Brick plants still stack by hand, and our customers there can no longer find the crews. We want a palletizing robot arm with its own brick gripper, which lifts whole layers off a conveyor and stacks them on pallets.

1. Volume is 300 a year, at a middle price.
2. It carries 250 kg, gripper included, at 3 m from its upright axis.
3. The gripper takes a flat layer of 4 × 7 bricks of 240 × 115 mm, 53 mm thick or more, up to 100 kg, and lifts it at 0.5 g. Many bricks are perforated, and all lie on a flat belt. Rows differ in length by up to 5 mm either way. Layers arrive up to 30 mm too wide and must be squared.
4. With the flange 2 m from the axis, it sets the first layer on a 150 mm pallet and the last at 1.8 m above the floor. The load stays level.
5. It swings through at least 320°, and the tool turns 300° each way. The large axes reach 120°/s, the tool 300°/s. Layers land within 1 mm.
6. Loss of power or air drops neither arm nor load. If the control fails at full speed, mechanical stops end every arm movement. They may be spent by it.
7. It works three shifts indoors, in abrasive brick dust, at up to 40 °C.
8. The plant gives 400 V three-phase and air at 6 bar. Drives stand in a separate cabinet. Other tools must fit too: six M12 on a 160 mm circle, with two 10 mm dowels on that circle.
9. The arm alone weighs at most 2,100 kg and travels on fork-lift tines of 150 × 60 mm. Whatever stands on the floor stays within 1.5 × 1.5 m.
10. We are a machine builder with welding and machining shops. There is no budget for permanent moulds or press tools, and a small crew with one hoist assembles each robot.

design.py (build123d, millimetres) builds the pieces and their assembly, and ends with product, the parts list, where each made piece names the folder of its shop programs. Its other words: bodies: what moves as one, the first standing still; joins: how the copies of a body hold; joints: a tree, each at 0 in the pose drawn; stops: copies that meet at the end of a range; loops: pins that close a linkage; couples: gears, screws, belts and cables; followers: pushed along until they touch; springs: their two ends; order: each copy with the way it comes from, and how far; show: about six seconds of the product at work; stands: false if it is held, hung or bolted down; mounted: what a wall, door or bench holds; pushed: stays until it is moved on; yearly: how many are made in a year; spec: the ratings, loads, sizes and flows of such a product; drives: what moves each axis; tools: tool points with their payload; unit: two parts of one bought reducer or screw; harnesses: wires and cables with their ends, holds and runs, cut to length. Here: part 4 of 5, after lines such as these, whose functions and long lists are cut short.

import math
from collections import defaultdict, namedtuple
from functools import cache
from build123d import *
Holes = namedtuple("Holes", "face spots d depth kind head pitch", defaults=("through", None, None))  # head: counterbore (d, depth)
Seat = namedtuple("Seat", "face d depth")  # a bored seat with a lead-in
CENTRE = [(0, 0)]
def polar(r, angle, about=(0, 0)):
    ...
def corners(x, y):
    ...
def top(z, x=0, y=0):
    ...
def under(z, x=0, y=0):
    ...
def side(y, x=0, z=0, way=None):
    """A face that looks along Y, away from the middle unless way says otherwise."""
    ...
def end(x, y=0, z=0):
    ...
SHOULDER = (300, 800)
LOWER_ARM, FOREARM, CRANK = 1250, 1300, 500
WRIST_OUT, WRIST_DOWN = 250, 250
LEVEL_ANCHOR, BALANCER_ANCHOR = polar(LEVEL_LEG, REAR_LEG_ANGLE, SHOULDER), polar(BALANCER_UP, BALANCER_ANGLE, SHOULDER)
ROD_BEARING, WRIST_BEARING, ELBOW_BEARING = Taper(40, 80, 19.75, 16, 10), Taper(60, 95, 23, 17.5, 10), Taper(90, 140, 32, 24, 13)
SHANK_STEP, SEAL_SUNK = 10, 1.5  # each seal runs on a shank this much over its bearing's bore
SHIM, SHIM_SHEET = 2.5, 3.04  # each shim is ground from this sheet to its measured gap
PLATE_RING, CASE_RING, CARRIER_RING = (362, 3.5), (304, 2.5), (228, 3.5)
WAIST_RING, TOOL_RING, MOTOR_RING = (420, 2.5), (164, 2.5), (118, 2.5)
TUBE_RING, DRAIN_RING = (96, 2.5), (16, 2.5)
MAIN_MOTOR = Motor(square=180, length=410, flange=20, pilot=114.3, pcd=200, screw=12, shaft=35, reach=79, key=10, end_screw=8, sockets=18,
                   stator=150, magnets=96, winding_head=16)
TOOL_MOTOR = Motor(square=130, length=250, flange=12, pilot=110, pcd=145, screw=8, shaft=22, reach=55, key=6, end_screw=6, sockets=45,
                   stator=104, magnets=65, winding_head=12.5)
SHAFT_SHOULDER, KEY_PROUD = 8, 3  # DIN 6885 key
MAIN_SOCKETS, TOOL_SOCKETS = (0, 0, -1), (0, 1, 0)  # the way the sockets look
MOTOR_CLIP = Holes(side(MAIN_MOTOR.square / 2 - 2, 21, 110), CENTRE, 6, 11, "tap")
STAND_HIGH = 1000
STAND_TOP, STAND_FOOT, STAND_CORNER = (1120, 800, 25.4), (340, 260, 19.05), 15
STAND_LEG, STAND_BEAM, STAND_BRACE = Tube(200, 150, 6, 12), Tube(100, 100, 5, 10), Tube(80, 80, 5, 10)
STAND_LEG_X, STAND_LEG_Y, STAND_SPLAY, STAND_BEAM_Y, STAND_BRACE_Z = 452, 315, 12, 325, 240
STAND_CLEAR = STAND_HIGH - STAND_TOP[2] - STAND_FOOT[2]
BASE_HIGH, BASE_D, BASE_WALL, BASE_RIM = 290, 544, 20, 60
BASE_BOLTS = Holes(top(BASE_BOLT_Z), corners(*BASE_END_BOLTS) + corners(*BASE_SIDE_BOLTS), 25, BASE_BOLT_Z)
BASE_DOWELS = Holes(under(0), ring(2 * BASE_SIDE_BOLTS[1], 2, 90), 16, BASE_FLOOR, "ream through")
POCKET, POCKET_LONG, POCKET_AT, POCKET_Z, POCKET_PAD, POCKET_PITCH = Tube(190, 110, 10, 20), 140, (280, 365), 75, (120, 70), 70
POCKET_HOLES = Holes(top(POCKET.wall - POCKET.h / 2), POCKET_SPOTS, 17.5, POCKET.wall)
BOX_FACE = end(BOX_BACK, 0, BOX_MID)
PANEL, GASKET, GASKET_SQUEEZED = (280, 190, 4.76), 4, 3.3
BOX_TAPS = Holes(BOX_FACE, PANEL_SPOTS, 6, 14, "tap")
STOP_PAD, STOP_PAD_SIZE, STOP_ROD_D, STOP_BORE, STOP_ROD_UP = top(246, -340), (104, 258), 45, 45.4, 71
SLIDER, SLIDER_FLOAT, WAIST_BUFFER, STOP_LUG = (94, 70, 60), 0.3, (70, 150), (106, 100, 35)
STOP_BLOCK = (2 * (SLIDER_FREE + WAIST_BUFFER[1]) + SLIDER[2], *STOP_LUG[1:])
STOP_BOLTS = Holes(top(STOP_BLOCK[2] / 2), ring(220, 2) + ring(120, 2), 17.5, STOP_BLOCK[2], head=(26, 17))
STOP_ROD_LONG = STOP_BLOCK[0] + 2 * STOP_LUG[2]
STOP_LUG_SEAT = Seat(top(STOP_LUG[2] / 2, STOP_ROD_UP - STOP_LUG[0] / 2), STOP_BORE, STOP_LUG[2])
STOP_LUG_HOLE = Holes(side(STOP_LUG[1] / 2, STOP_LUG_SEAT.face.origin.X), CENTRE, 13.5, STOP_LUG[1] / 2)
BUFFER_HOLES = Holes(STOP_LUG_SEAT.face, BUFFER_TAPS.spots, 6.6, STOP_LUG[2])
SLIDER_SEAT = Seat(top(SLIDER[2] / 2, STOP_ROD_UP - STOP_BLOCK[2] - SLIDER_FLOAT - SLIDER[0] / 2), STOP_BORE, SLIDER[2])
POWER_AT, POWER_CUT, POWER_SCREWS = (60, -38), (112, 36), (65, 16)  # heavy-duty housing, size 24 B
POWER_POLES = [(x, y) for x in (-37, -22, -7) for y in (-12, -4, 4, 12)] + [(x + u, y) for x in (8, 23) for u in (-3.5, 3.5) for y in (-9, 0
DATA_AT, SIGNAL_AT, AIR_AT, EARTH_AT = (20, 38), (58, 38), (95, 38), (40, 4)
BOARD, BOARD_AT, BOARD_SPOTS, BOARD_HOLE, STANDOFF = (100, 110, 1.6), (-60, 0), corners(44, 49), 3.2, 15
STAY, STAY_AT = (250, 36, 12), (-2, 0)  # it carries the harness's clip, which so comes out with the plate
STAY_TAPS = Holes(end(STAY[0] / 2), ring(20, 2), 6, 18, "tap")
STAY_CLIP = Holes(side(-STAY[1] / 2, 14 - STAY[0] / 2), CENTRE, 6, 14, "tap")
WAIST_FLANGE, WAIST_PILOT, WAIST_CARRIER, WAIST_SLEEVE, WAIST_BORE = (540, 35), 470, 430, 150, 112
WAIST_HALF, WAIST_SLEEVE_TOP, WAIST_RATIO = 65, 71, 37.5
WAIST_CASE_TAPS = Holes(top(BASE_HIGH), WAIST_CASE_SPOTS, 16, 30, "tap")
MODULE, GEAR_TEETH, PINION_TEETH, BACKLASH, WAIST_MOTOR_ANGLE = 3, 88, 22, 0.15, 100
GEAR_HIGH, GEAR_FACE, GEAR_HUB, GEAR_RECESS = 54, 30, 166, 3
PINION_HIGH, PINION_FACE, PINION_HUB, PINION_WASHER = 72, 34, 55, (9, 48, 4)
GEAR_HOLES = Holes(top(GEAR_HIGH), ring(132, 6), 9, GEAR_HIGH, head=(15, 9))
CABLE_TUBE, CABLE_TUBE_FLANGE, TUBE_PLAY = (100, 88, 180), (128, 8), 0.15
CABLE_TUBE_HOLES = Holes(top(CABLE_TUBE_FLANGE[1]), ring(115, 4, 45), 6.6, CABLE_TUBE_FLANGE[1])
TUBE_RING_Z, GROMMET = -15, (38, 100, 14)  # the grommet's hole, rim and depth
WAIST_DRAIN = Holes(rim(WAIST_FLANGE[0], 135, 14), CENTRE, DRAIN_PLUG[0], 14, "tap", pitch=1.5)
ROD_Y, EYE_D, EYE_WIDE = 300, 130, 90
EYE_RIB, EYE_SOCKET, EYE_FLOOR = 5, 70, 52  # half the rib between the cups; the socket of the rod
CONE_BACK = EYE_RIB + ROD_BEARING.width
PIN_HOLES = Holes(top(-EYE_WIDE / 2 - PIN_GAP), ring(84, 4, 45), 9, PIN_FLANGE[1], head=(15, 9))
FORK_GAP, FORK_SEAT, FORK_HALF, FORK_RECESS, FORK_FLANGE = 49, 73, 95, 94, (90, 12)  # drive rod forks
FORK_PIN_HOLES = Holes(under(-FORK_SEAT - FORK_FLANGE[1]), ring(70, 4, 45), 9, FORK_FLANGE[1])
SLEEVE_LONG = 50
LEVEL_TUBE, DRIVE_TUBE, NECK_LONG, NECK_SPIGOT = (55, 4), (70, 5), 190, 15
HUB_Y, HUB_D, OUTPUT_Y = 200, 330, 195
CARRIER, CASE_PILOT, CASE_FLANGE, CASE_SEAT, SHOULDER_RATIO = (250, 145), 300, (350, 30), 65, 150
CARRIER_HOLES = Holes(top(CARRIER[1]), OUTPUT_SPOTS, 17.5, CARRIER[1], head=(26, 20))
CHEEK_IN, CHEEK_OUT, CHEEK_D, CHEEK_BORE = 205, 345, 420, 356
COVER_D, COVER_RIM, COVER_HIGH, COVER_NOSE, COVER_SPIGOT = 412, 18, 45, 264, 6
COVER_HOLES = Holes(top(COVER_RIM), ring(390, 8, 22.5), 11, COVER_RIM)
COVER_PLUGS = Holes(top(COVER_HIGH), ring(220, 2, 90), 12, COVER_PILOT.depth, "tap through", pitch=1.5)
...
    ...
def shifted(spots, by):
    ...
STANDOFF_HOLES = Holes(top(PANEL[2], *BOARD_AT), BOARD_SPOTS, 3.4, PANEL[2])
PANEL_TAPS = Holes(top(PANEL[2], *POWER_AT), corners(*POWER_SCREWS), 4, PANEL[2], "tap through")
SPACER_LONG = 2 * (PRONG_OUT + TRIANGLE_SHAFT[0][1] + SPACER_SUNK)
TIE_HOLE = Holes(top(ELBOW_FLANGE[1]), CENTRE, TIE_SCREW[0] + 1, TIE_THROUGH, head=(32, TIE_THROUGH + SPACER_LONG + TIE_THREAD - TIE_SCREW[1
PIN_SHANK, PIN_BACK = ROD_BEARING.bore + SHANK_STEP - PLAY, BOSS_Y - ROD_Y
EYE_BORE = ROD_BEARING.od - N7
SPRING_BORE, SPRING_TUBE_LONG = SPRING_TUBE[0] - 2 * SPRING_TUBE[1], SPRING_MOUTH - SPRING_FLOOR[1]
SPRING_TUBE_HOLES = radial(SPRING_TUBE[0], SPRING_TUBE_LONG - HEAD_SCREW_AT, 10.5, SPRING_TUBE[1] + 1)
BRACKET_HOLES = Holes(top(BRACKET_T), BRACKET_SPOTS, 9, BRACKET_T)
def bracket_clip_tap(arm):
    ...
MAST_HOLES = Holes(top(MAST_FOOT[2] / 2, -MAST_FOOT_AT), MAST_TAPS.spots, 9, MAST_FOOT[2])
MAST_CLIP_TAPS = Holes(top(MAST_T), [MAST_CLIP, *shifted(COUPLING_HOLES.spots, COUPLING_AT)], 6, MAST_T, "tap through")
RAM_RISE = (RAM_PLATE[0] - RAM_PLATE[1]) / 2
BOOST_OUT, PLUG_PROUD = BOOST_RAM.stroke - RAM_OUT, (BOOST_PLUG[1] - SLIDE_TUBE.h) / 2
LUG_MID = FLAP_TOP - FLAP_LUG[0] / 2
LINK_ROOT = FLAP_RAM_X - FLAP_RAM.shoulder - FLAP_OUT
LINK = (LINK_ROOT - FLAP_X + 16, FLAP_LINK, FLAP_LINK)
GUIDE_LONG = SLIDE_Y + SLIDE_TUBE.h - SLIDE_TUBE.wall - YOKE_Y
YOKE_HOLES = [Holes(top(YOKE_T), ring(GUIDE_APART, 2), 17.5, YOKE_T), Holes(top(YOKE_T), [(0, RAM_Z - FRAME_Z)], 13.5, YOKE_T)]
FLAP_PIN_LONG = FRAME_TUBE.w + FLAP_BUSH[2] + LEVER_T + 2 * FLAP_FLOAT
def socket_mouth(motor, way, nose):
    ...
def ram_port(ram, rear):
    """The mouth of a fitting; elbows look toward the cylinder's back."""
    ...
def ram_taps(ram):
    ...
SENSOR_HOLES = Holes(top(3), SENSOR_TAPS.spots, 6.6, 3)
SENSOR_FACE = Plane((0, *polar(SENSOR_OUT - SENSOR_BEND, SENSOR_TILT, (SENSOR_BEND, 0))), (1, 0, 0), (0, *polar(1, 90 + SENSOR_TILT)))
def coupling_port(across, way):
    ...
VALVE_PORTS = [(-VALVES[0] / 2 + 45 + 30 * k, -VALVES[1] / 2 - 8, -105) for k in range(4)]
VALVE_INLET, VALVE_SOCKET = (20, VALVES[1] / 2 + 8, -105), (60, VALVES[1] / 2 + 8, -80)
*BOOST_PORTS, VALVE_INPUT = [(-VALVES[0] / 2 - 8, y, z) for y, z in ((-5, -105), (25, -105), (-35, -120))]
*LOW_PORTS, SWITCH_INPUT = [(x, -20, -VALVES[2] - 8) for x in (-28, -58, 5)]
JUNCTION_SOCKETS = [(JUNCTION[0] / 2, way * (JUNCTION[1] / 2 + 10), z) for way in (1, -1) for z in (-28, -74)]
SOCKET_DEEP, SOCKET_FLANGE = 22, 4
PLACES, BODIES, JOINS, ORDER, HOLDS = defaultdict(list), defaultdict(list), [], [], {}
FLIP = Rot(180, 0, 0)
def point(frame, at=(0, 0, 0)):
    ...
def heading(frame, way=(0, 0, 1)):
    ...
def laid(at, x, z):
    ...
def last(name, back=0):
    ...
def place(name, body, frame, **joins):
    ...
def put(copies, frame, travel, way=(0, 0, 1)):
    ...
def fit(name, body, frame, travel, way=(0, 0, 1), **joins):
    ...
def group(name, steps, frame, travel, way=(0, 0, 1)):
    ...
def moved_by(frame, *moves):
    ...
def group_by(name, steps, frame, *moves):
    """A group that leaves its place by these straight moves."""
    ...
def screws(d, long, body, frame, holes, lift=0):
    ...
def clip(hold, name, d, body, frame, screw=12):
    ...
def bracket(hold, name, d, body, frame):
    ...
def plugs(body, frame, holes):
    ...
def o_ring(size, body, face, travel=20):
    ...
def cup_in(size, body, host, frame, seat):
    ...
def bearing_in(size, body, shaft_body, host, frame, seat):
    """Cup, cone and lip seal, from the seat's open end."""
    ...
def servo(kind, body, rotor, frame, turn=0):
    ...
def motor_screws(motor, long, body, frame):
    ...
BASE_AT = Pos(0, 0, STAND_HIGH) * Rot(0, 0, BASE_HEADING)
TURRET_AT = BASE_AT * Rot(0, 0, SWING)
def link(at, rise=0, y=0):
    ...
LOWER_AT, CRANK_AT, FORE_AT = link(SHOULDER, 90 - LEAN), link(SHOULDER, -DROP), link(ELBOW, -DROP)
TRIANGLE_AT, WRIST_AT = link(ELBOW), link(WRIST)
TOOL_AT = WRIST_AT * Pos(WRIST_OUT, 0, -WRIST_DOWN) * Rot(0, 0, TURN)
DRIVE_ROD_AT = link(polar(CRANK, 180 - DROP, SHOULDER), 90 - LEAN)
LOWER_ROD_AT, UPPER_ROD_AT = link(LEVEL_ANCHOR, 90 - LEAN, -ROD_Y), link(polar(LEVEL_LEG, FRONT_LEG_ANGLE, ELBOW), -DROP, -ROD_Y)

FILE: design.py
BALANCER_AT = link(BALANCER_ANCHOR, math.degrees(math.atan2(BALANCER_PIN[1] - BALANCER_ANCHOR[1], BALANCER_PIN[0] - BALANCER_ANCHOR[0])), ROD_Y)
PANEL_AT = BASE_AT * BOX_FACE.offset(GASKET_SQUEEZED).location
STOP_AT = BASE_AT * STOP_PAD.location * laid((0, 0, STOP_ROD_UP), (0, 0, 1), (0, -1, 0))
MAST_AT = WRIST_AT * Pos(MAST_TAPS.face.origin)
COUPLING_ON = MAST_AT * end(MAST_OUT + MAST_T, *COUPLING_AT).location
WAIST_MOTOR = TURRET_AT * WAIST_MOTOR_FACE.location * Rot(0, 0, 180)
SIDE_MOTORS = {way: TURRET_AT * side(way * (CHEEK_OUT + COVER_HIGH), *SHOULDER).location * Rot(0, 0, 90 - 90 * way) for way in (1, -1)}
WRIST_MOTOR = WRIST_AT * TOOL_MOTOR_FACE.location
CLAMP_RAM_AT = TOOL_AT * laid((PULL_X, RAM_FACE_Y, RAM_Z), (1, 0, 0), (0, -1, 0))
FLAP_RAM_AT = TOOL_AT * laid((FLAP_RAM_X, FLAP_RAM_Y, FLAP_Z), (0, -1, 0), (-1, 0, 0))
BOOSTERS_AT = [TOOL_AT * laid((way * BOOST_X, BEAM_END, BOOST_Z), (-way, 0, 0), (0, 1, 0)) for way in (-1, 1)]
SWITCH_ON = BOOSTERS_AT[1] * Rot(0, 0, 90) * Pos((BOOST_RAM.square - RAM_SLOT) / 2 - RAM_STEP, 0, SWITCH_AT - BOOST_RAM.body)
SHOES_AT = [TOOL_AT * side(SHOE_Y + SHOE[2] / 2, x, SHOE_Z).location for x in ROW_XS]
SENSOR_ON = TOOL_AT * Pos(SENSOR_X, NOSE_Y, FRAME_TOP)
VALVES_ON, JUNCTION_ON = TOOL_AT * Pos(*VALVES_AT, -HEAD_T), TOOL_AT * Pos(HEAD / 2, JUNCTION_Y, 0)
ALONG = Rot(0, 90, 0)  # lays a turned piece's axis along a link


def build_pedestal():
    splay, steps, legs = math.tan(math.radians(STAND_SPLAY)), [], {}
    ceiling = STAND_HIGH - STAND_TOP[2]

    def spread(z):
        return STAND_LEG_Y + (ceiling - z) * splay

    for u, v in corners(1, 1):
        middle = ceiling - STAND_CLEAR / 2
        steps += fit("Pedestal foot", "base", Pos(u * STAND_LEG_X, v * spread(STAND_FOOT[2]), 0), 50)
        steps += fit("Pedestal leg", "base", laid((u * STAND_LEG_X, v * spread(middle), middle), (0, -v * splay, 1), (0, -v, -splay)), 50, (1, 0, 0),
                     weld=last("Pedestal foot"))
        legs[u, v] = last("Pedestal leg")
    beam_z = ceiling - STAND_BEAM.h / 2
    for w in (1, -1):
        pair = [legs[1, w], legs[-1, w]]
        steps += fit("Pedestal brace", "base", Pos(0, w * spread(STAND_BRACE_Z), STAND_BRACE_Z), 200, (0, w, 0), weld=pair)
        steps += fit("Pedestal beam", "base", Pos(0, w * STAND_BEAM_Y, beam_z), 150, weld=pair)
        steps += fit("Pedestal tie", "base", Pos(w * STAND_LEG_X, 0, beam_z) * Rot(0, 0, 90), 200, (0, -w, 0), weld=[legs[w, 1], legs[w, -1]])
    return steps + fit("Pedestal top", "base", Pos(0, 0, ceiling), 50, weld=list(legs.values()))


def build_base():
    steps = [step for x, y in BASE_DOWELS.spots for step in fit("Dowel 16x40", "base", BASE_AT * Pos(x, y, -20), 40, press="Pedestal top-1")]
    steps += fit("Base", "base", BASE_AT, 60)
    steps += put([place("Washer M24", "base", BASE_AT * mouth) for mouth in mouths(BASE_BOLTS)], BASE_AT, 20)
    steps += put([place("Base bolt", "base", BASE_AT * mouth) for mouth in mouths(BASE_BOLTS, 4)], BASE_AT, 80)
    for x, y in corners(*POCKET_AT):
        pocket = BASE_AT * Pos(x, y, POCKET_Z + POCKET.h / 2)
        steps += fit("Fork pocket", "base", pocket, 30) + screws(16, 35, "base", pocket, POCKET_HOLES)
    block, rod = BASE_AT * STOP_PAD.offset(STOP_BLOCK[2] / 2).location * Rot(0, 0, 90), STOP_AT * Pos(0, 0, -STOP_ROD_LONG / 2)
    stop = fit("Stop block", "base", block, 10)
    for half in (STOP_AT * FLIP, STOP_AT):  # the lugs are welded through
        stop += fit("Stop lug", "base", half * Pos(-STOP_LUG_SEAT.face.origin.X, 0, (STOP_BLOCK[0] + STOP_LUG[2]) / 2), 20, weld="Stop block-1")
    steps += group("waist stop", stop, BASE_AT, 60) + screws(16, 45, "base", block, STOP_BOLTS)
    steps += fit("Stop slider", "stop slider", STOP_AT * Pos(-SLIDER_SEAT.face.origin.X, 0, 0), 100, (1, 0, 0))
    for lug in PLACES["Stop lug"]:
        steps += fit("Waist buffer", "base", lug * STOP_LUG_SEAT.face.offset(-STOP_LUG[2]).location * FLIP, 100, (1, 0, 0)) + screws(6, 45, "base", lug, BUFFER_HOLES)
    return steps + fit("Stop rod", "base", rod, STOP_ROD_LONG + 10) + screws(12, 50, "base", PLACES["Stop lug"][1], STOP_LUG_HOLE)


def build_panel():
    face = PANEL_AT * Pos(0, 0, PANEL[2])
    steps = fit("Connector plate", "base", PANEL_AT, 10) + fit("Power socket", "base", face * Pos(POWER_AT), 40)
    steps += screws(4, 8, "base", PANEL_AT, PANEL_TAPS, SOCKET_FLANGE)
    for name, at in (("Data socket", DATA_AT), ("Signal socket", SIGNAL_AT), ("Air inlet", AIR_AT)):
        steps += fit(name, "base", face * Pos(at), 40) + fit(name + " nut", "base", PANEL_AT * Pos(at) * FLIP, 30)
    steps += screws(6, 16, "base", face, Holes(top(0), [EARTH_AT], 6, 0)) + fit("Earth nut", "base", PANEL_AT * Pos(EARTH_AT) * FLIP, 20)
    spots = shifted(BOARD_SPOTS, BOARD_AT)
    steps += put([place("Standoff", "base", PANEL_AT * Pos(spot) * FLIP) for spot in spots], PANEL_AT * FLIP, 20)
    steps += screws(3, 10, "base", PANEL_AT, STANDOFF_HOLES)
    board = PANEL_AT * Pos(*BOARD_AT, -STANDOFF) * FLIP
    steps += fit("Encoder board", "base", board, 30) + screws(3, 8, "base", board, Holes(top(BOARD[2]), BOARD_SPOTS, 3, 0))
    stay = PANEL_AT * laid((*STAY_AT, -STAY[0] / 2), (0, 0, 1), (-1, 0, 0))
    steps += fit("Harness stay", "base", stay, 30, (-1, 0, 0)) + screws(6, 20, "base", stay, STAY_TAPS, PANEL[2])
    steps += clip("base", "Trunk clip", TRUNK_D, "base", stay * mouths(STAY_CLIP)[0] * Rot(0, 0, 90))
    gasket = fit("Plate gasket", "base", BASE_AT * BOX_FACE.location, 20)
    return gasket + group("connector plate", steps, PANEL_AT, STAY[0] + 20) + screws(6, 20, "base", BASE_AT, BOX_TAPS, GASKET_SQUEEZED + PANEL[2])


def build_waist():
    reducer, turning = BASE_AT * Pos(0, 0, BASE_HIGH), TURRET_AT * Pos(0, 0, BASE_HIGH)
    sleeve_at = turning * Rot(0, 0, WAIST_MOTOR_ANGLE)
    gear, tube, post = sleeve_at * Pos(0, 0, WAIST_SLEEVE_TOP - GEAR_RECESS), TURRET_AT * TUBE_SEAT.face.location, TURRET_AT * POST_FACE.location
    steps = put([place("Waist reducer case", "base", reducer), place("Waist reducer carrier", "turret", turning),
                 place("Waist reducer sleeve", "centre gear", sleeve_at)], reducer, 100)
    steps += o_ring(WAIST_RING, "turret", turning * Pos(0, 0, WAIST_HALF))
    steps += screws(16, 60, "base", BASE_AT, WAIST_CASE_TAPS, WAIST_FLANGE[1]) + fit("Drain plug", "base", reducer * WAIST_DRAIN.face.location, 20)
    steps += fit("Centre gear", "centre gear", gear, 20) + screws(8, 60, "centre gear", gear, GEAR_HOLES)
    steps += fit("Turret", "turret", TURRET_AT, 100) + screws(16, 110, "turret", TURRET_AT, TURRET_BOLTS) + plugs("turret", TURRET_AT, TURRET_PLUG)
    sealed = [*fit("Cable tube", "turret", tube, 10), {"put": [place(f"O-ring {TUBE_RING[0]}", "turret", tube * Pos(0, 0, TUBE_RING_Z))], "in_place": "opened"}]
    steps += group("cable tube", sealed, tube, CABLE_TUBE[2] + 10) + screws(6, 20, "turret", tube, CABLE_TUBE_HOLES)
    steps += fit("Tube grommet", "turret", tube * Pos(0, 0, CABLE_TUBE_FLANGE[1]), 30, press="Cable tube-1")
    steps += fit("Harness post", "turret", post, 20) + screws(8, 20, "turret", post, BRACKET_HOLES)
    spacer = post * mouths(bracket_clip_tap(POST_ARM))[0]
    steps += fit("Clip spacer", "turret", spacer, 10) + clip("post", "Trunk clip", TRUNK_D, "turret", spacer * Pos(0, 0, CLIP_SPACER[2]), 40)
    for name, faces in (("Arm buffer", [*ARM_STOPS, DROP_STOP]), ("Crank buffer", CRANK_STOPS)):
        for face in faces:
            steps += fit(name, "turret", TURRET_AT * face.location, BUFFER[3] + 5)
    turn = WAIST_MOTOR_ANGLE + 180 / PINION_TEETH
    pinion = WAIST_MOTOR * Rot(0, 0, turn) * Pos(0, 0, -SHAFT_SHOULDER - PINION_HIGH)
    drive = servo("Main", "turret", "waist rotor", WAIST_MOTOR, turn) + fit("Waist pinion", "waist rotor", pinion, 90, (0, 0, -1))
    drive += fit("Pinion washer", "waist rotor", pinion * FLIP, 20) + screws(8, 25, "waist rotor", pinion, Holes(under(-PINION_WASHER[2]), CENTRE, 8, 0))
    return steps + group("waist motor", drive, WAIST_MOTOR, 110) + motor_screws(MAIN_MOTOR, 35, "turret", WAIST_MOTOR)


def build_shoulder():
    arm = fit("Lower arm", "lower arm", LOWER_AT, 10)
    arm += fit("Foot shaft", "lower arm", LOWER_AT * FOOT_SEAT.face.location * FLIP, 60, (0, 0, -1), press="Lower arm-1")
    for k, mouth in enumerate(mouths(LOWER_CLIPS)):
        arm += clip(f"arm{k + 1}", "Branch clip", BRANCH_D, "lower arm", LOWER_AT * mouth * Rot(0, 0, 90))
    for face in ELBOW_STOPS:
        arm += fit("Buffer", "lower arm", LOWER_AT * face.location, BUFFER[3] + 5)
    bearing = CRANK_AT * CRANK_RELIEF.face.location
    arm += fit("Inner ring NU1018", "lower arm", bearing, 40, (0, 0, -1), press="Foot shaft-1")
    crank = fit("Crank", "crank", CRANK_AT, 10) + fit("Roller ring NU1018", "crank", bearing, 50, press="Crank-1")
    crank += fit("Seal NU1018", "crank", CRANK_AT * CRANK_BEARING_SEAT.face.offset(-SEAL_SUNK).location, 20, press="Crank-1")
    steps = group("lower arm", arm + group("crank", crank, CRANK_AT, 80, (0, -1, 0)), LOWER_AT, 500, (1, 0, 1))
    for way, body, rotor in ((1, "lower arm", "shoulder rotor"), (-1, "crank", "crank rotor")):
        case = TURRET_AT * side(way * OUTPUT_Y, *SHOULDER).location
        carrier = (LOWER_AT if way > 0 else CRANK_AT) * side(way * OUTPUT_Y).location
        cover, motor = case * Pos(0, 0, CHEEK_OUT - OUTPUT_Y), SIDE_MOTORS[way]
        reducer = [{"put": [place("Shoulder reducer case", "turret", case), place("Shoulder reducer carrier", body, carrier)]}]
        reducer += o_ring(CASE_RING, "turret", case * under(CASE_SEAT).location, 80) + o_ring(CARRIER_RING, body, carrier * FLIP)
        steps += group(body + " reducer", reducer, case, 170)
        steps += screws(12, 50, "turret", TURRET_AT, cheek_seats(way)[3], CASE_FLANGE[1]) + screws(16, 150, body, carrier, CARRIER_HOLES)
        steps += group(body + " motor plate", fit("Motor plate", "turret", cover, 10) + o_ring(PLATE_RING, "turret", cover * FLIP), cover, 30)
        steps += screws(10, 35, "turret", cover, COVER_HOLES) + plugs("turret", cover, COVER_PLUGS)
        drive = servo("Main", "turret", rotor, motor) + fit("Shoulder reducer input gear", rotor, motor, 90, (0, 0, -1))
        drive += screws(8, 70, rotor, motor, Holes(under(-SHOULDER_GEAR[3]), CENTRE, 8, 0))
        steps += group(body + " motor", drive, motor, 160) + motor_screws(MAIN_MOTOR, 35, "turret", motor)
        steps += clip("left" if way > 0 else "right", "Motor clip", MOTOR_PAIR_D, "turret", motor * MOTOR_CLIP.face.location)
    return steps


def build_elbow():
    arm, shafts = fit("Forearm", "forearm", FORE_AT, 10), []
    arm += clip("forearm", "Branch clip", BRANCH_D, "forearm", FORE_AT * mouths(FORE_CLIP)[0] * Rot(0, 0, 90))
    for way, name in ((-1, "Triangle shaft"), (1, "Elbow shaft")):
        elbow, wrist = forearm_seats(way)
        arm += fit("Elbow shield", "forearm", FORE_AT * elbow.face.offset(-elbow.depth).location, 60)
        arm += bearing_in(32018, "forearm", "lower arm", "Forearm-1", FORE_AT, elbow._replace(depth=elbow.depth - SHIELD_HIGH))
        arm += bearing_in(32012, "forearm", "wrist", "Forearm-1", FORE_AT, wrist)
        shaft = LOWER_AT * prong_seat(way)[0].face.location
        if way > 0:
            shafts += fit("Elbow spacer", "lower arm", LOWER_AT * side(-SPACER_LONG / 2, LOWER_ARM, way=1).location, 270)
            shafts += fit("Elbow shim", "lower arm", shaft, 10)
            shaft *= Pos(0, 0, SHIM)
        shafts += fit(name, "lower arm", shaft, 120) + screws(12, 35, "lower arm", shaft, ELBOW_SHAFT_HOLES)
    shafts += screws(*TIE_SCREW, "lower arm", shaft, TIE_HOLE)
    steps = group("forearm", arm, LOWER_AT, 300, (1, 0, 0)) + shafts + bracket("bracket", "Branch clip", BRANCH_D, "forearm", FORE_AT * FORE_PAD.location * Rot(0, 0, 180))
    inner, outer = TRIANGLE_SEATS
    triangle = fit("Triangle", "triangle", TRIANGLE_AT, 10) + bearing_in(32012, "triangle", "lower arm", "Triangle-1", TRIANGLE_AT, inner)
    JOINS.append([last("Cone 32012"), "Triangle shaft-1", "press"])
    triangle += cup_in(32012, "triangle", "Triangle-1", TRIANGLE_AT, outer)
    mouth = TRIANGLE_AT * outer.face.location
    steps += group("triangle", triangle, mouth, 120) + fit("Cone 32012", "lower arm", mouth * Pos(0, 0, -outer.depth), 60, press="Triangle shaft-1")
    steps += fit("Lock nut KM12", "lower arm", mouth * Pos(0, 0, WRIST_BEARING.width - outer.depth), 40)
    return steps + fit("Triangle cap", "triangle", mouth, 30, press="Triangle-1")


def build_wrist():
    output, reducer = TOOL_AT * Pos(0, 0, TOOL_FLANGE[1]), WRIST_AT * Pos(WRIST_OUT, 0, TOOL_FLANGE[1] - WRIST_DOWN)
    wrist = fit("Wrist housing", "wrist", WRIST_AT, 10)
    unit = [{"put": [place("Tool reducer case", "wrist", reducer), place("Tool reducer carrier", "tool", output)]}]
    wrist += group("tool reducer", unit + o_ring(TOOL_RING, "wrist", reducer * Pos(0, 0, TOOL_CASE_SEAT), 50), reducer, 100, (0, 0, -1))
    wrist += screws(8, 35, "wrist", WRIST_AT, BOWL_TAPS, TOOL_CASE_FLANGE[1]) + plugs("wrist", WRIST_AT, BOWL_PLUG)
    wrist += o_ring(DRAIN_RING, "tool", output * FLIP) + fit("Tool flange", "tool", TOOL_AT, 30, (0, 0, -1))
    wrist += screws(10, 35, "tool", TOOL_AT, TOOL_FLANGE_HOLES) + fit("Drain plug", "tool", TOOL_AT * TOOL_DRAIN.face.location, 20)
    for mouth in mouths(TOOL_DOWEL, -12):
        wrist += fit("Dowel 10x24", "tool", TOOL_AT * mouth, 30, press="Tool flange-1")
    drive = servo("Wrist", "wrist", "tool rotor", WRIST_MOTOR) + fit("Tool reducer input gear", "tool rotor", WRIST_MOTOR, 70, (0, 0, -1))
    drive += screws(6, 80, "tool rotor", WRIST_MOTOR, Holes(under(-TOOL_GEAR[3]), CENTRE, 6, 0))
    wrist += group("wrist motor", drive, WRIST_MOTOR, 140) + motor_screws(TOOL_MOTOR, 25, "wrist", WRIST_MOTOR)
    steps = group("wrist", wrist, WRIST_AT, 200, (1, 0, 0))
    for way in (1, -1):
        shaft = WRIST_AT * ear_seat(way)[0].face.offset(SHIM).location
        steps += fit("Wrist shim", "wrist", shaft * Pos(0, 0, -SHIM), 10)
        steps += fit("Wrist shaft", "wrist", shaft, 130) + screws(8, 30, "wrist", shaft, WRIST_SHAFT_HOLES)
    steps += bracket("bowl", "Conduit clip", CONDUIT_D, "wrist", WRIST_AT * BOWL_SIDE_PAD.location * Rot(0, 0, 180))
    foot, blade = MAST_AT * side(MAST_FOOT[2] / 2, MAST_FOOT_AT).location, MAST_AT * end(MAST_OUT).location
    steps += group("mast", fit("Mast foot", "wrist", foot, 10) + fit("Hose mast", "wrist", blade, 30, weld="Mast foot-1"), foot, 20)
    steps += screws(8, 25, "wrist", foot, MAST_HOLES)
    steps += fit("Coupling block", "wrist", COUPLING_ON, 20) + screws(6, 40, "wrist", COUPLING_ON, COUPLING_HOLES)
    return steps + clip("mast", "Conduit clip", CONDUIT_D, "wrist", blade * mouths(MAST_CLIP_TAPS)[0] * Rot(0, 0, 180))


EYE_SEATS = [Seat(face, EYE_BORE, EYE_WIDE / 2 - EYE_RIB) for face in (under(-EYE_WIDE / 2), top(EYE_WIDE / 2))]


def eye_frames(rod, long, way):
    return [rod * laid((x, 0, 0), (toward, 0, 0), (0, way, 0)) for x, toward in ((0, 1), (long, -1))]

def hang(name, weldment, ends):
    """Bolts on two overhung pins and slides a rod over both. Each end: eye, its frame, its body, the pin's body, the pin's seat."""
    pins, closing = [], []
    for eye, frame, body, host, seat in ends:
        pin = seat * Pos(0, 0, -PIN_BACK)
        pins += fit("Link pin", host, pin, 30) + screws(8, 20, host, pin, PIN_HOLES)
        weldment += bearing_in(30208, body, host, eye, frame, EYE_SEATS[0]) + cup_in(30208, body, eye, frame, EYE_SEATS[1])
        JOINS.append([last("Cone 30208"), last("Link pin"), "press"])
        closing += fit("Cone 30208", host, frame * Pos(0, 0, EYE_RIB), 50, press=last("Link pin")) + fit("Lock nut KM8", host, frame * Pos(0, 0, CONE_BACK), 30)
        closing += fit("Wrist eye cap" if host == "wrist" else "Eye cap", body, frame * Pos(0, 0, EYE_WIDE / 2), 20, press=eye)
    return pins + group(name, weldment, ends[0][1], 100) + closing


def build_levelling_rod(body, tube, rod, long, hosts):
    frames = eye_frames(rod, long, -1)
    steps = fit("Rod eye", body, frames[0], 10) + fit("Rod neck", body, frames[0] * Pos(EYE_FLOOR, 0, 0) * ALONG, 30, weld=last("Rod eye"))
    steps += fit(tube, body, rod * Pos(EYE_FLOOR + NECK_LONG, 0, 0) * ALONG, 30, weld=last("Rod neck"))
    steps += fit("Rod neck", body, frames[1] * Pos(EYE_FLOOR, 0, 0) * ALONG, 30, (0, 0, -1), weld=last(tube))
    steps += fit("Rod eye", body, frames[1], 30, (-1, 0, 0), weld=last("Rod neck"))
    return hang(body, steps, [(last("Rod eye", 1 - k), frames[k], body, *hosts[k]) for k in (0, 1)])


def build_drive_rod():
    body, frames, closing = "drive rod", eye_frames(DRIVE_ROD_AT, LOWER_ARM, -1), []
    steps = fit("Rod eye", body, frames[0], 10) + fit("Drive rod tube", body, DRIVE_ROD_AT * Pos(EYE_FLOOR, 0, 0) * ALONG, 30, weld=last("Rod eye"))
    steps += fit("Rod eye", body, frames[1], 30, (-1, 0, 0), weld="Drive rod tube-1")
    for k, (host, host_at) in enumerate((("crank", CRANK_AT), ("forearm", FORE_AT))):
        for seat in EYE_SEATS:
            steps += bearing_in(30208, body, host, last("Rod eye", 1 - k), frames[k], seat)
        pin = host_at * side(0, -CRANK, way=-1).location
        closing += fit("Fork pin", host, pin, 190, (0, 0, -1)) + screws(8, 25, host, pin, FORK_PIN_HOLES)
        closing += fit("Pin sleeve", host, pin * Pos(0, 0, CONE_BACK), 75) + fit("Lock nut KM8", host, pin * Pos(0, 0, CONE_BACK + SLEEVE_LONG), 30)
    way_in = [[far * v for v in way] for far, way in ((-200, heading(CRANK_AT)), (-2 * LOWER_ARM, heading(DRIVE_ROD_AT, (1, 0, 0))))]
    return [{"group": body, "steps": steps}, {"put": ["@" + body], "path": way_in}, *closing]


def build_counterweights():
    steps = []
    for way in (1, -1):
        weight = CRANK_AT * laid((-WEIGHT_AT[0], way * FORK_HALF, WEIGHT_AT[1]), (-way, 0, 0), (0, way, 0))
        steps += fit("Counterweight", "crank", weight, 30) + screws(20, 130, "crank", weight, WEIGHT_HOLES)
    return steps


def build_balancer():
    long, axis = BALANCER_SHORT + BALANCER_DRAWN, BALANCER_AT * ALONG
    frames, piston = eye_frames(BALANCER_AT, long, 1), axis * Pos(0, 0, PISTON_AT + BALANCER_DRAWN)
    tube, head = axis * Pos(0, 0, SPRING_FLOOR[1]), axis * Pos(0, 0, SPRING_MOUTH)
    steps = fit("Rod eye", "balancer", frames[0], 10) + fit("Balancer floor", "balancer", axis, 30, weld=last("Rod eye"))
    steps += fit("Balancer tube", "balancer", tube, 30, weld="Balancer floor-1")
    rod = fit("Rod eye", "balancer rod", frames[1], 10)
    rod += fit("Balancer neck", "balancer rod", frames[1] * Pos(EYE_FLOOR, 0, 0) * ALONG, 30, weld=last("Rod eye"))
    rod += fit("Balancer rod", "balancer rod", piston * Pos(0, 0, PISTON_T), 30, (0, 0, -1), weld="Balancer neck-1")
    guide = fit("Balancer head", "balancer", head, 10) + fit("Rod bush", "balancer", head * Pos(0, 0, HEAD_POCKET[1] - 6 - PULL_BUSH[2]), 55, press="Balancer head-1")
    rod += group("balancer head", guide, axis, PULL_ROD_LONG, (0, 0, -1))
    for spring, seat in (("Inner spring", PISTON_RIM + SEAT_STEP), ("Outer spring", PISTON_RIM)):
        rod += fit(spring, "balancer", piston * Pos(0, 0, seat), PULL_ROD_LONG, (0, 0, -1))
    rod += fit("Balancer piston", "balancer rod", piston, 30, (0, 0, -1)) + screws(16, 60, "balancer rod", piston, Holes(under(0), CENTRE, 16, 0))
    steps += group("spring pack", rod, axis, SPRING_TUBE_LONG) + plugs("balancer", axis, FLOOR_JACKS)
    for hole in SPRING_TUBE_HOLES:
        steps += screws(10, 20, "balancer", tube, hole)
    return hang("balancer", steps, [(last("Rod eye", 1), frames[0], "balancer", "turret", TURRET_AT * TURRET_PINS[0].location),
                                    (last("Rod eye"), frames[1], "balancer rod", "lower arm", LOWER_AT * ARM_PIN.location)])


def on_clamp(x, y, z, turn=0):
    return TOOL_AT * Pos(x, y, z) * Rot(0, 0, turn)


def upright(x, y, z):
    return TOOL_AT * laid((x, y, z), (0, 0, 1), (0, 1, 0))


def lengthwise(x, y, z, way=1):
    return TOOL_AT * side(y, x, z, way).location


def side_bar(body, x, **joins):
    """The bar of fence or flap, with its blade toward the layer."""
    inward = -math.copysign(1, x)
    steps = fit("Side bar", body, on_clamp(x, SIDE_FRONT + SIDE_BAR.long / 2, SIDE_Z, 90), 100, (0, 0, -1), **joins)
    blade = laid((x + inward * (SIDE_TUBE.w + BLADE[2]) / 2, SIDE_FRONT + BLADE[0] / 2, JAW_LOW + BLADE[1] / 2), (0, 1, 0), (inward, 0, 0))
    return steps + fit("Side blade", body, TOOL_AT * blade, 20, weld=last("Side bar"))


FLAP_EYE_X = FLAP_RAM_X + FLAP_RAM.body + RAM_EYE[0]


def weld_frame():
    """MAG; the knees are butt-welded through, and ground flush on their sides."""
    half, bars = FRAME_TUBE.w / 2, ["Cross bar-1", "Cross bar-2", "Nose bar-1"]
    frame = fit("Main beam", "tool", on_clamp(BEAM_X, BEAM_MID, BEAM_Z, 90), 10)
    for name, y in (("Cross bar", -CROSS_Y), ("Cross bar", CROSS_Y), ("Nose bar", NOSE_Y)):
        frame += fit(name, "tool", on_clamp(0, y, FRAME_Z), 60, weld="Main beam-1")
    frame += fit("Main beam", "tool", on_clamp(-BEAM_X, BEAM_MID, BEAM_Z, 90), 30, (0, 1, 0), weld=bars)
    for way, beam, wing, span in ((1, "Main beam-1", "Fence wing", FENCE_SPAN), (-1, "Main beam-2", "Flap wing", FLAP_SPAN)):
        knee = laid((way * BEAM_X, *polar(KNEE_PLATE[0] / 2, -45, (KNEE_Y - BEAM_TUBE.h / 2, FRAME_TOP))), (0, 1, -1), (0, -1, -1))
        frame += fit("Knee plate", "tool", TOOL_AT * knee, 30, weld=beam)
        frame += fit("Jaw leg", "tool", upright(way * BEAM_X, KNEE_Y, JAW_LOW + JAW_BAR[2] + JAW_LEG.long / 2), 60, (-1, 0, 0), weld=last("Knee plate"))
        mount = laid((way * BOOST_X, BEAM_END + BOOST_PLATE[1] * (way > 0), BOOST_Z), (way, 0, 0), (0, -way, 0))
        frame += fit("Booster mount", "tool", TOOL_AT * mount, 30, (0, 0, -way), weld=beam)
        for y, bar in zip((-CROSS_Y, CROSS_Y), bars):
            frame += fit("Wing strap", "tool", on_clamp(way * BEAM_X, y, FRAME_UNDER - STRAP[2] / 2), STRAP[0], (way, 0, 0), weld=bar)
            frame += fit(wing, "tool", on_clamp(sum(span) / 2, y, FRAME_Z), 60, weld=[beam, last("Wing strap")])
    frame += fit("Side beam", "tool", on_clamp(FENCE_X, 0, FRAME_Z, 90), 60, weld=["Fence wing-1", "Fence wing-2"])
    for k, y in enumerate((-CROSS_Y, CROSS_Y)):
        frame += fit("Fence leg", "tool", upright(FENCE_X, y, SIDE_LOW + FENCE_LEG.long / 2), 30, (-1, 0, 0), weld=f"Fence wing-{k + 1}")
        frame += fit("Flap bracket", "tool", upright(FLAP_PIVOT[0], y, FLAP_BRACKET_Z), 30, (-1, 0, 0), weld=f"Flap wing-{k + 1}")
    frame += fit("Jaw bar", "tool", on_clamp(0, JAW_Y, JAW_LOW), 100, (0, 0, -1), weld=["Jaw leg-1", "Jaw leg-2"])
    frame += side_bar("tool", FENCE_X - half - SIDE_TUBE.w / 2, weld=["Fence leg-1", "Fence leg-2"])
    frame += fit("Cylinder mount", "tool", upright(PULL_X, RAM_FACE_Y - RAM_PLATE[2] / 2, RAM_Z - RAM_RISE), 30, weld="Nose bar-1")
    frame += fit("Cylinder lug", "tool", upright(FLAP_EYE_X, half - CROSS_Y + FLAP_LUG[2] / 2, LUG_MID), 30, weld="Cross bar-1")
    for x, y in corners(BEAM_X, POST_Y):
        frame += fit("Head post", "tool", upright(x, y, FRAME_TOP + POST_LONG / 2), 30, (1, 0, 0), weld=f"Main beam-{1 + (x < 0)}")
    for turn, on in ((0, ["Head post-1", "Head post-4"]), (180, ["Head post-2", "Head post-3"]), (90, ["Head rail-1", "Head rail-2"]),
                     (270, ["Head rail-1", "Head rail-2"])):
        frame += fit("Head rail", "tool", on_clamp(*polar(BEAM_X, turn), -HEAD_T - half, turn + 90), 60, weld=on)
    for k, rail in enumerate(PLACES["Head rail"]):
        for mouth in mouths(RAIL_HOLES, -FRAME_TUBE.h):
            frame += fit("Rail plug", "tool", rail * mouth, 60, weld=f"Head rail-{k + 1}")
    return frame


def build_flap():
    inner = CROSS_Y - FRAME_TUBE.w / 2
    lever_y = inner - FLAP_BUSH[2] - FLAP_FLOAT
    ram = [{"put": [place("Flap cylinder", "flap cylinder", FLAP_RAM_AT), place("Flap cylinder rod", "flap piston", FLAP_RAM_AT * Pos(0, 0, FLAP_OUT))]}]
    ram += fit("Flap link", "flap piston", lengthwise(LINK_ROOT - LINK[0] / 2, FLAP_RAM_Y, FLAP_Z), 50, (-1, 0, 0))
    steps = group("flap cylinder", ram, TOOL_AT, 700, (-1, 0, 0)) + fit("Shoulder screw 16x40", "tool", lengthwise(FLAP_EYE_X, FLAP_LUG[2] - inner, FLAP_Z), 60)
    flap, arms = side_bar("flap", FLAP_BAR_X), (("Flap lever", -1, LEVER_T - lever_y), ("Flap hanger", 1, lever_y))
    for name, _, y in arms:
        flap += fit(name, "flap", TOOL_AT * elevation(y).location, 100, (0, 1, 0), weld=last("Side bar"))
    for name, way, _ in arms:
        flap += fit("Flap bush", "flap", lengthwise(FLAP_PIVOT[0], way * lever_y, FLAP_PIVOT[1], way), 30, press=name + "-1")
    steps += group("flap", flap, TOOL_AT, 200, (0, 0, -1))
    for k, way in enumerate((-1, 1)):
        pin = lengthwise(FLAP_PIVOT[0], way * (inner + FRAME_TUBE.w), FLAP_PIVOT[1], way)
        shoulder = pin * under(-FLAP_PIN_LONG).location
        steps += fit("Flap pin", "tool", pin, 110, press=f"Flap bracket-{k + 1}") + fit("Washer M16", "tool", shoulder, 40)
        steps += fit("Flap nut", "tool", shoulder * Pos(0, 0, FLAP_WASHER[2]), 40)
    return steps + fit("Shoulder screw 12x25", "flap", lengthwise(FLAP_X, LEVER_T - lever_y, FLAP_Z), 50)


def build_shoe(body, shoe):
    steps, seats = [], [shoe * mouth for mouth in mouths(SHOE_TAPS)]
    for seat in seats:
        for wall in (Pos(0, 0, SHOE_TRAVEL + SHOE_BUSH[2]) * FLIP, Pos(0, 0, SHOE_SCREW[1] - SHOE_BUSH[2])):
            steps += fit("Shoe bush", "jaw", seat * wall, 10, press="Shoe bar-1")
    steps += fit("Shoe spring", "jaw", shoe * mouths(SHOE_POCKET, -SHOE_POCKET.depth)[0], SHOE_TUBE.w + 10, (0, 0, -1))
    lined = fit("Jaw shoe", body, shoe, 10) + fit("Jaw pad", body, shoe * under(-SHOE[2] / 2, 0, SHOE_Z - JAW_Z).location, 10, glue=last("Jaw shoe"))
    return steps + group(body, lined, shoe, 30, (0, 0, -1)) + put([place("Shoulder screw 10x80", body, seat) for seat in seats], shoe, SHOE_SCREW[1] + 20)


def build_jaw():
    steps = put([place("Clamp cylinder", "tool", CLAMP_RAM_AT), place("Clamp cylinder rod", "jaw", CLAMP_RAM_AT * Pos(0, 0, RAM_OUT))], TOOL_AT, 1200, (0, 1, 0))
    steps += screws(8, 25, "tool", CLAMP_RAM_AT, ram_taps(CLAMP_RAM), RAM_PLATE[2]) + fit("Push rod", "jaw", lengthwise(PULL_X, YOKE_Y, RAM_Z), 50, (0, 0, -1))
    for k, booster in enumerate(BOOSTERS_AT):
        piston = booster * Pos(0, 0, BOOST_OUT)
        ram = [{"put": [place("Booster cylinder", "tool", booster), place("Booster cylinder rod", "jaw", piston)]}]
        ram += fit("Rod coupler", "jaw", piston * Pos(0, 0, BOOST_RAM.shoulder), 50)
        if k:
            ram += fit("Cylinder switch", "tool", SWITCH_ON, 10, (1, 0, 0), clamp=last("Booster cylinder"))
        steps += group_by(f"booster {k + 1}", ram, TOOL_AT, (0, -250, 0), (0, 0, -500)) + screws(10, 30, "tool", booster, ram_taps(BOOST_RAM), BOOST_PLATE[1])
    for x in GUIDE_XS:
        steps += fit("Guide rod", "jaw", lengthwise(x, YOKE_Y, FRAME_Z), GUIDE_LONG, (0, 0, -1))
    yoke, slide = lengthwise(PULL_X, YOKE_Y, FRAME_Z, -1), lengthwise(0, SLIDE_Y + SLIDE_TUBE.h / 2, SLIDE_Z)
    steps += fit("Yoke", "jaw", yoke, 30) + screws(16, 40, "jaw", yoke, YOKE_HOLES[0]) + screws(12, 40, "jaw", yoke, YOKE_HOLES[1])
    jaw = fit("Slide bar", "jaw", slide, 10)
    for mouth in mouths(SLIDE_PLUGS, PLUG_PROUD - BOOST_PLUG[1]):
        jaw += fit("Booster plug", "jaw", slide * mouth, 60, weld="Slide bar-1")
    for x in (SLIDE_LEG_X, -SLIDE_LEG_X - SLIDE_LEG_T):
        jaw += fit("Slide leg", "jaw", TOOL_AT * Plane.YZ.offset(x).location, 30, (0, 0, x), weld="Slide bar-1")
    jaw += fit("Shoe bar", "jaw", on_clamp(0, JAW_BACK - SHOE_TUBE.w / 2, SHOE_Z), 100, (0, 0, -1), weld=["Slide leg-1", "Slide leg-2"])
    for k, shoe in enumerate(SHOES_AT):
        jaw += build_shoe(f"shoe {k + 1}", shoe)
    steps += group_by("moving jaw", jaw, TOOL_AT, (0, SLIDE_TUBE.h + 5, 0), (0, 0, -500)) + screws(16, 25, "jaw", slide, SLIDE_HOLES)
    for way in (1, -1):
        for (y, z), aside in zip(ROLLER_SPOTS, (90, ROLLER_STUD[2] + 2)):
            outward = TOOL_AT * end(way * SLIDE_LEG_X, y, z).location
            way_in = moved_by(TOOL_AT, (-way * aside, 0, 0), (0, 0, math.copysign(400, z - BEAM_Z)))
            steps += [{"put": [place("Track roller", "jaw", outward * FLIP)], "path": way_in}] + fit("Roller nut", "jaw", outward * Pos(0, 0, SLIDE_LEG_T), 30)
    return steps


def build_clamp():
    """It is finished, piped and tested as a unit; a straight driver then reaches the head's six screws from below."""
    frame = weld_frame()
    for x in GUIDE_XS:
        for y, bar in ((NOSE_Y, "Nose bar-1"), (-CROSS_Y, "Cross bar-1"), (CROSS_Y, "Cross bar-2")):
            frame += fit("Guide bush", "tool", lengthwise(x, y - FRAME_TUBE.w / 2, FRAME_Z, -1), 70, press=bar)
    for x in ROW_XS:
        frame += fit("Jaw pad", "tool", lengthwise(x, JAW_Y, JAW_Z), 10, glue="Jaw bar-1")
    frame += fit("Load sensor", "tool", SENSOR_ON, 30) + screws(6, 10, "tool", SENSOR_ON, SENSOR_HOLES)
    for hold, host, tap in (("bar", "Nose bar", BAR_CLIP), ("beam", "Main beam", BEAM_CLIP)):
        frame += clip(hold, "Lead clip", LEAD_D, "tool", PLACES[host][-1] * tap.face.location * Rot(0, 0, 90), 10)
    frame += clip("corner", "Hose clip", HOSE_D, "tool", PLACES["Head post"][0] * POST_CLIP.face.location * Rot(0, 0, 180), 10)
    frame += build_flap() + build_jaw()
    head = fit("Head plate", "tool", TOOL_AT, 10) + fit("Valve terminal", "tool", VALVES_ON, 30, (0, 0, -1)) + screws(8, 20, "tool", TOOL_AT, VALVE_HOLES)
    frame += group("head", head, TOOL_AT, 200) + screws(8, 25, "tool", TOOL_AT, HEAD_HOLES)
    frame += fit("Junction box", "tool", JUNCTION_ON, 120) + screws(6, 16, "tool", TOOL_AT, JUNCTION_TAPS, JUNCTION_LIP[1])
    for k, (mouth, turn) in enumerate(zip(mouths(HEAD_CLIPS), (90, 180, 90))):
        frame += clip(f"head{k + 1}", "Conduit clip", CONDUIT_D, "tool", TOOL_AT * mouth * Rot(0, 0, turn))
    return group("clamp", frame, TOOL_AT, 100, (0, 0, -1)) + screws(12, 40, "tool", TOOL_AT, HEAD_BOLTS)


ORDER += build_pedestal() + build_base() + build_waist() + build_shoulder() + build_elbow() + build_drive_rod() + build_counterweights() + build_wrist()
ORDER += build_levelling_rod("lower rod", "Lower rod tube", LOWER_ROD_AT, LOWER_ARM,
                             [("turret", TURRET_AT * TURRET_PINS[1].location), ("triangle", TRIANGLE_AT * TRIANGLE_PINS[1].location)])
ORDER += build_levelling_rod("upper rod", "Upper rod tube", UPPER_ROD_AT, FOREARM,
                             [("triangle", TRIANGLE_AT * TRIANGLE_PINS[0].location), ("wrist", WRIST_AT * WRIST_PIN.location)])
ORDER += build_balancer() + build_clamp() + build_panel()


# Wiring. The controller stands in a cabinet of its own, with the drivers, the brake outputs and the stop circuit that cuts the drivers.
# Its cables end at the connector plate. Its drivers limit the motors' current, and its 24 V outputs are fused.
# The trunk takes the waist's turn over 1250 mm, in a coil in the base and on up the tube: 140 degrees a metre each way.
# That coil is also the slack by which the plate comes out for service.
# Every cable is sheathed and screened. The screens end in the plugs' shells and the power socket's housing; those of the encoders go by
# their drain wires to the board, and from there to the data socket and, by its four posts, to the earthed plate.
#   Motors 1 to 3   400 V from a driver each, 18 A (51 A for seconds)   power socket, servo cable 4x4 + 2x1
#   Motor 4         400 V from its driver, 5 A (15 A for seconds)       power socket, servo cable 4x1.5 + 2x1
#   Brakes          24 V from a brake output each, 1.3 A and 0.7 A      the servo cables' pairs
#   Encoders        5 V, 125 mA each, RS-485 to their drivers           data socket, encoder board (fuse 1.1 A, 3.6 V cell), 6x0.25 screened pairs
#   Valves          24 V from three outputs, 0.1 A each                 signal socket, coupling block, junction box, 8x0.25 screened
#   Pressure switch 24 V, to one input                                  the valves' cable
#   Load sensor     24 V, 30 mA, to one input                           3x0.25 to the valve terminal, then the valves' cable
#   Cylinder switch 24 V, 10 mA, to one input                           its lead to the valve terminal, then the valves' cable
#   Earth           a core to each motor's case, a lead to the plate    power socket, earth stud
#   Air             6 bar, regulated to 5.5 on the clamp                  air inlet, 10 mm hose; 8 mm hoses from valves to cylinders
# The robot lifts only with PRESSURE and LOAD on and CLOSED off.
# Power socket: poles 1 to 12 (40 A) take U, V, W and earth of motors 1 to 3, a module each; 13 to 16 those of motor 4, and 17 to 24 the brakes (16 A).

def encoder_nets(axis):
    return ["+5V", "GND", f"A{axis}", f"B{axis}", "VBAT", "GND", "SCREEN"]


CONTROLLER_NETS = ["+5V", "GND", *[net for axis in range(1, 5) for net in encoder_nets(axis)[2:4]], "SCREEN"]
VALVE_NETS = ["+24V", "0V", "CLAMP", "RELEASE", "FLAP", "CLOSED", "PRESSURE", "LOAD"]
COLOURS = ["brown", "white", "green", "yellow", "grey", "pink", "blue", "red", "black", "violet", "orange"]
MOTOR_ENDS = [("Main motor case-1", WAIST_MOTOR), ("Main motor case-2", SIDE_MOTORS[1]), ("Main motor case-3", SIDE_MOTORS[-1]), ("Wrist motor case-1", WRIST_MOTOR)]


def plug(copy, by, frame, at, out, **more):
    return {"on": copy, "by": by, "at": point(frame, at), "out": heading(frame, out), **more}


def motor_plug(axis, way):
    motor, out = (MAIN_MOTOR, MAIN_SOCKETS) if axis < 4 else (TOOL_MOTOR, TOOL_SOCKETS)
    copy, frame = MOTOR_ENDS[axis - 1]
    return plug(copy, "M23 6" if way > 0 else "M17 7", frame, socket_mouth(motor, way, out), out)


def panel_end(copy, by, at, **more):
    return plug(copy, by, PANEL_AT, (*at, PANEL[2] - SOCKET_DEEP), (0, 0, -1), **more)


def by_way(frame, *spots):
    return [point(frame, spot) for spot in spots]


def cable(kind, d, start, stop, nets, amps):
    return {"kind": kind, "d": d, "from": start, "to": stop, "cores": [[net, str(k + 1), str(k + 1), COLOURS[k], amps] for k, net in enumerate(nets)]}


def motor_cable(axis):
    size, d, amps, brake = (4, 12, 18, 1.3) if axis < 4 else (1.5, 10, 5, 0.7)
    u, plus = 4 * axis - 3, 15 + 2 * axis
    cores = [(f"U{axis}", u, "brown", amps), (f"V{axis}", u + 1, "black", amps), ("PE", u + 3, "green-yellow", 0), (f"BRAKE{axis}", plus, "red 1 mm2", brake),
             (f"BRAKE{axis}_0V", plus + 1, "white 1 mm2", brake), (f"W{axis}", u + 2, "grey", amps)]
    return {"kind": f"4x{size}+2x1 screened robot cable, orange, 1000 V", "d": d, "from": "power", "to": f"motor{axis}",
            "cores": [[net, str(pole), str(k + 1), colour, load] for k, (net, pole, colour, load) in enumerate(cores)]}


def tool_lines(signal, air):
    return [cable("8x0.25 screened robot cable", 6.7, *signal, VALVE_NETS, 0.2), {"kind": "black PU hose", "d": 10, "from": air[0], "to": air[1]}]


def coupling_ends(way):
    return {name: plug("Coupling block-1", by, COUPLING_ON, coupling_port(across, way), (0, way, 0))
            for name, by, across in (("plug", "M12 8", 1), ("union", "fitting", -1))}


def breakout(way):
    return {"at": point(COUPLING_ON, (0, way * 125, COUPLING[2] / 2)), "along": heading(COUPLING_ON, (0, 1, 0))}


LOOP_HOLDS, SENSOR_HOLDS = ({name: HOLDS.pop(name) for name in names} for names in (("mast", "head1", "head2", "head3", "corner"), ("bar", "beam")))
WAIST_COIL = [(-120, -75, 75), (0, -150, 65), (130, -110, 65), (175, 10, 70), (110, 115, 95), (15, 90, 155), (0, 10, 250), (0, 0, 440)]
VALVE_ENDS = [(port, out) for ports, out in ((VALVE_PORTS, (0, -1, 0)), (BOOST_PORTS, (-1, 0, 0)), (LOW_PORTS, (0, 0, -1))) for port in ports]
RAM_ENDS = [(copy, "fitting", frame, ram_port(ram, rear).origin, ram_port(ram, rear).z_dir)
            for copy, frame, ram in (("Flap cylinder-1", FLAP_RAM_AT, FLAP_RAM), ("Clamp cylinder-1", CLAMP_RAM_AT, CLAMP_RAM),
                                     ("Booster cylinder-1", BOOSTERS_AT[0], BOOST_RAM), ("Booster cylinder-2", BOOSTERS_AT[1], BOOST_RAM))
            for rear in (True, False)]
RAM_HOSES = [(510, [(115, -315, -150), (35, -395, -163), (-90, -450, -140), (-156, -445, -115)]),
             (710, [(140, -345, -150), (35, -435, -165), (-150, -490, -145), (-283, -455, -115)]),
             (155, [(175, -279, -110)]),
             (535, [(220, -365, -120), (195, -583, -115), (160, -663, -115)]),
             (405, [(-35, -170, -175), (-120, -120, -265)]),
             (745, [(-20, -135, -160), (-95, -90, -250), (-122, 0, -300), (-138, 280, -282)]),
             (260, [(142, -150, -255), (142, -80, -280)]),
             (640, [(112, -150, -235), (120, 0, -250), (138, 280, -278)])]  # length, and a way that leaves the head's screws free
SERVICE_LOOP = [(470, -420, 300), (537, -290, 70), (598, -163, -75), (682, -8, 20), (658, 73, 130), (592, 147, 167), (499, 215, 113), (425, 245, 12),
                (400, 230, -91), (400, 177, -183)]  # the slack for the turns of the clamp

HARNESSES = [
    {"name": "Arm", "after": "@clamp",
     "ends": {"power": panel_end("Power socket-1", "screw", POWER_AT, row=heading(PANEL_AT, (1, 0, 0)),
                                 pins={str(k + 1): point(PANEL_AT, (*pole, PANEL[2] - SOCKET_DEEP)) for k, pole in enumerate(shifted(POWER_POLES, POWER_AT))}),
              "signal": panel_end("Signal socket-1", "solder", SIGNAL_AT, pitch=1.5), "air": panel_end("Air inlet-1", "fitting", AIR_AT),
              **{f"board{axis}": {"board": "Encoder board-1", "ref": f"J{axis}", "keyed": "by numbered sleeves"} for axis in range(1, 5)},
              **{f"{name}{axis}": motor_plug(axis, way) for axis in range(1, 5) for name, way in (("motor", 1), ("encoder", -1))},
              **coupling_ends(-1)},
     "holds": {**HOLDS, "fan": breakout(-1)},
     "runs": [{"via": ["base", 262, "power"], "cover": "ties"}, ["base", 275, "signal"], ["base", 285, *by_way(PANEL_AT, (*AIR_AT, -80)), "air"],
              *[["base", 262 - 10 * axis, f"board{axis}"] for axis in range(1, 5)],
              ["base", 1250, *by_way(BASE_AT, *WAIST_COIL), "post"],
              ["post", 205, "motor1"], ["post", 216, "encoder1"],
              *[["post", 800, *by_way(TURRET_AT, (35, way * 45, 630), (115, way * 130, 555), (170, way * 300, 545)), name]
                for name, way in (("left", 1), ("right", -1))],
              *[run for name, axis in (("left", 2), ("right", 3)) for run in ([name, 146, f"motor{axis}"], [name, 160, f"encoder{axis}"])],
              {"via": ["post", 940, *by_way(TURRET_AT, (60, 0, 650), (200, 0, 710)), *by_way(LOWER_AT, (150, 0, 0)), "arm1", 225, "arm2",
                       1180, *by_way(LOWER_AT, (850, 0, 0), (1100, 0, -20)), *by_way(FORE_AT, (130, 0, -30), (350, 0, -20)), "forearm",
                       760, *by_way(FORE_AT, (860, 0, -5), (965, 10, 75), (1000, 80, 135), (1030, 190, 110)), "bracket",
                       520, *by_way(WRIST_AT, (20, 280, -50)), "bowl"], "cover": "brown braid"},
              ["bowl", 405, *by_way(WRIST_AT, (350, 315, 20), (300, 290, 150)), "motor4"],
              ["bowl", 415, *by_way(WRIST_AT, (330, 325, 15), (260, 290, 150)), "encoder4"],
              {"via": ["bowl", 700, *by_way(WRIST_AT, (350, 215, 50), (372, 98, 172), (384, -11, 302)), "fan"], "cover": "conduit 21"},
              ["fan", 58, "plug"], ["fan", 101, "union"]],
     "cables": [*[motor_cable(axis) for axis in range(1, 5)], *tool_lines(("signal", "plug"), ("air", "union")),
                *[cable("6x0.25 screened twisted-pair robot cable with drain wire", 6.1, f"board{axis}", f"encoder{axis}", encoder_nets(axis), 0.125)
                  for axis in range(1, 5)]]},
    {"name": "Tool loop", "after": "@clamp",
     "ends": {**coupling_ends(1), "junction": plug("Junction box-1", "M12 8", JUNCTION_ON, JUNCTION_SOCKETS[0], (0, 1, 0)),
              "valves": plug("Valve terminal-1", "fitting", VALVES_ON, VALVE_INLET, (0, 1, 0))},
     "holds": {**LOOP_HOLDS, "fan": breakout(1)},
     "runs": [["plug", 58, "fan"], ["union", 101, "fan"],
              {"via": ["fan", 740, *by_way(WRIST_AT, (380, -130, 770), (380, -281, 875), (380, -470, 760)), "mast",
                       1850, *by_way(WRIST_AT, *SERVICE_LOOP), "head1", 345, *by_way(TOOL_AT, (-130, -145, 18)), "head2",
                       500, *by_way(TOOL_AT, (-150, 190, 20), (0, 245, 18)), "head3"], "cover": "conduit 21"},
              ["head3", 315, "junction"],
              ["head3", 335, *by_way(TOOL_AT, (300, 242, 16), (358, 244, -35)), "corner", 428, *by_way(TOOL_AT, (205, 190, -90), (185, 20, -112)), "valves"]],
     "cables": tool_lines(("plug", "junction"), ("union", "valves"))},
    {"name": "Data", "after": "Encoder board-1",
     "ends": {"socket": panel_end("Data socket-1", "solder", DATA_AT, pitch=1.8), "board": {"board": "Encoder board-1", "ref": "J5"}},
     "runs": [{"via": ["socket", 100, "board"], "cover": "twisted"}],
     "wires": [[net.replace("+5V", "+5V_IN"), f"socket.{k + 1}", f"board.{k + 1}", f"AWG24 {COLOURS[k]}", 0.5 if k < 2 else 0.02] for k, net in enumerate(CONTROLLER_NETS)]},
    {"name": "Earth", "after": "Earth nut-1",
     "ends": {"socket": panel_end("Power socket-1", "screw", (POWER_AT[0] + 48, POWER_AT[1])),
              "stud": plug("Earth nut-1", "ring M6", PANEL_AT, (*EARTH_AT, 0), (1, 0, 0), row=heading(PANEL_AT, (0, 0, -1)))},
     "runs": [["socket", 95, "stud"]], "wires": [["PE", "socket.1", "stud.1", "4 mm2 green-yellow"]]},
    {"name": "Valves", "after": "Junction box-1",
     "ends": {"box": plug("Junction box-1", "M12 8", JUNCTION_ON, JUNCTION_SOCKETS[1], (0, 1, 0)),
              "valves": plug("Valve terminal-1", "M12 8", VALVES_ON, VALVE_SOCKET, (0, 1, 0))},
     "runs": [["box", 320, *by_way(TOOL_AT, (300, 100, -90), (240, 30, -99)), "valves"]],
     "cables": [cable("8x0.25 screened cable", 6.7, "box", "valves", VALVE_NETS, 0.2)]},

    {"name": "Sensor", "after": "Junction box-1",
     "ends": {"sensor": plug("Load sensor-1", "M12 4", SENSOR_ON * SENSOR_FACE.location, (0, 0, SENSOR[1] - SENSOR_NOSE), (0, 0, 1),
                             exit=heading(TOOL_AT, (-1, 0, 0))),
              "valves": plug("Valve terminal-1", "M12 4", VALVES_ON, VALVE_INPUT, (-1, 0, 0))},
     "holds": SENSOR_HOLDS,
     "runs": [["sensor", 170, "bar", 225, *by_way(TOOL_AT, (-280, -680, -169)), "beam", 580, *by_way(TOOL_AT, (-240, -330, -168), (-90, -215, -150)), "valves"]],
     "cables": [{"kind": "3x0.25 cable", "d": 5, "from": "sensor", "to": "valves",
                 "cores": [["+24V", "1", "1", "brown", 0.03], ["0V", "3", "3", "blue", 0.03], ["LOAD", "4", "4", "black", 0.01]]}]},
    {"name": "Switch", "after": "Junction box-1",
     "ends": {"switch": plug("Cylinder switch-1", "lead", SWITCH_ON, (SWITCH[0] - 1.5, 0, -SWITCH[2] / 2), (0, 0, -1), pitch=1),
              "valves": plug("Valve terminal-1", "M8 4", VALVES_ON, SWITCH_INPUT, (0, 0, -1), exit=heading(TOOL_AT, (0, 1, 0)))},
     "runs": [["switch", 255, *by_way(TOOL_AT, (190, -50, -228), (175, -110, -215)), "valves"]],
     "cables": [{"kind": "3x0.14 cable", "d": 3, "from": "switch", "to": "valves",
                 "cores": [["+24V", "1", "1", "brown", 0.01], ["0V", "2", "3", "blue", 0.01], ["CLOSED", "3", "4", "black", 0.01]]}]},
    *[{"name": f"Hose {k + 1}", "after": "Junction box-1", "ends": {"valve": plug("Valve terminal-1", "fitting", VALVES_ON, *port), "ram": plug(*ram)},
       "runs": [["valve", long, *by_way(TOOL_AT, *spots), "ram"]], "cables": [{"kind": "black PU hose", "d": 8, "from": "valve", "to": "ram"}]}
      for k, (port, ram, (long, spots)) in enumerate(zip(VALVE_ENDS, RAM_ENDS, RAM_HOSES))],
]


def copies(name, piece):
    return [frame * piece for frame in PLACES[name]]


if __name__ == "__main__":
    assembly = Compound(children=[
        *copies("Pedestal foot", make_pedestal_foot()),  # Pedestal foot
        *copies("Pedestal leg", make_pedestal_leg()),  # Pedestal leg
        *copies("Pedestal brace", make_pedestal_brace()),  # Pedestal brace
        *copies("Pedestal beam", make_pedestal_beam()),  # Pedestal beam
        *copies("Pedestal tie", make_pedestal_tie()),  # Pedestal tie
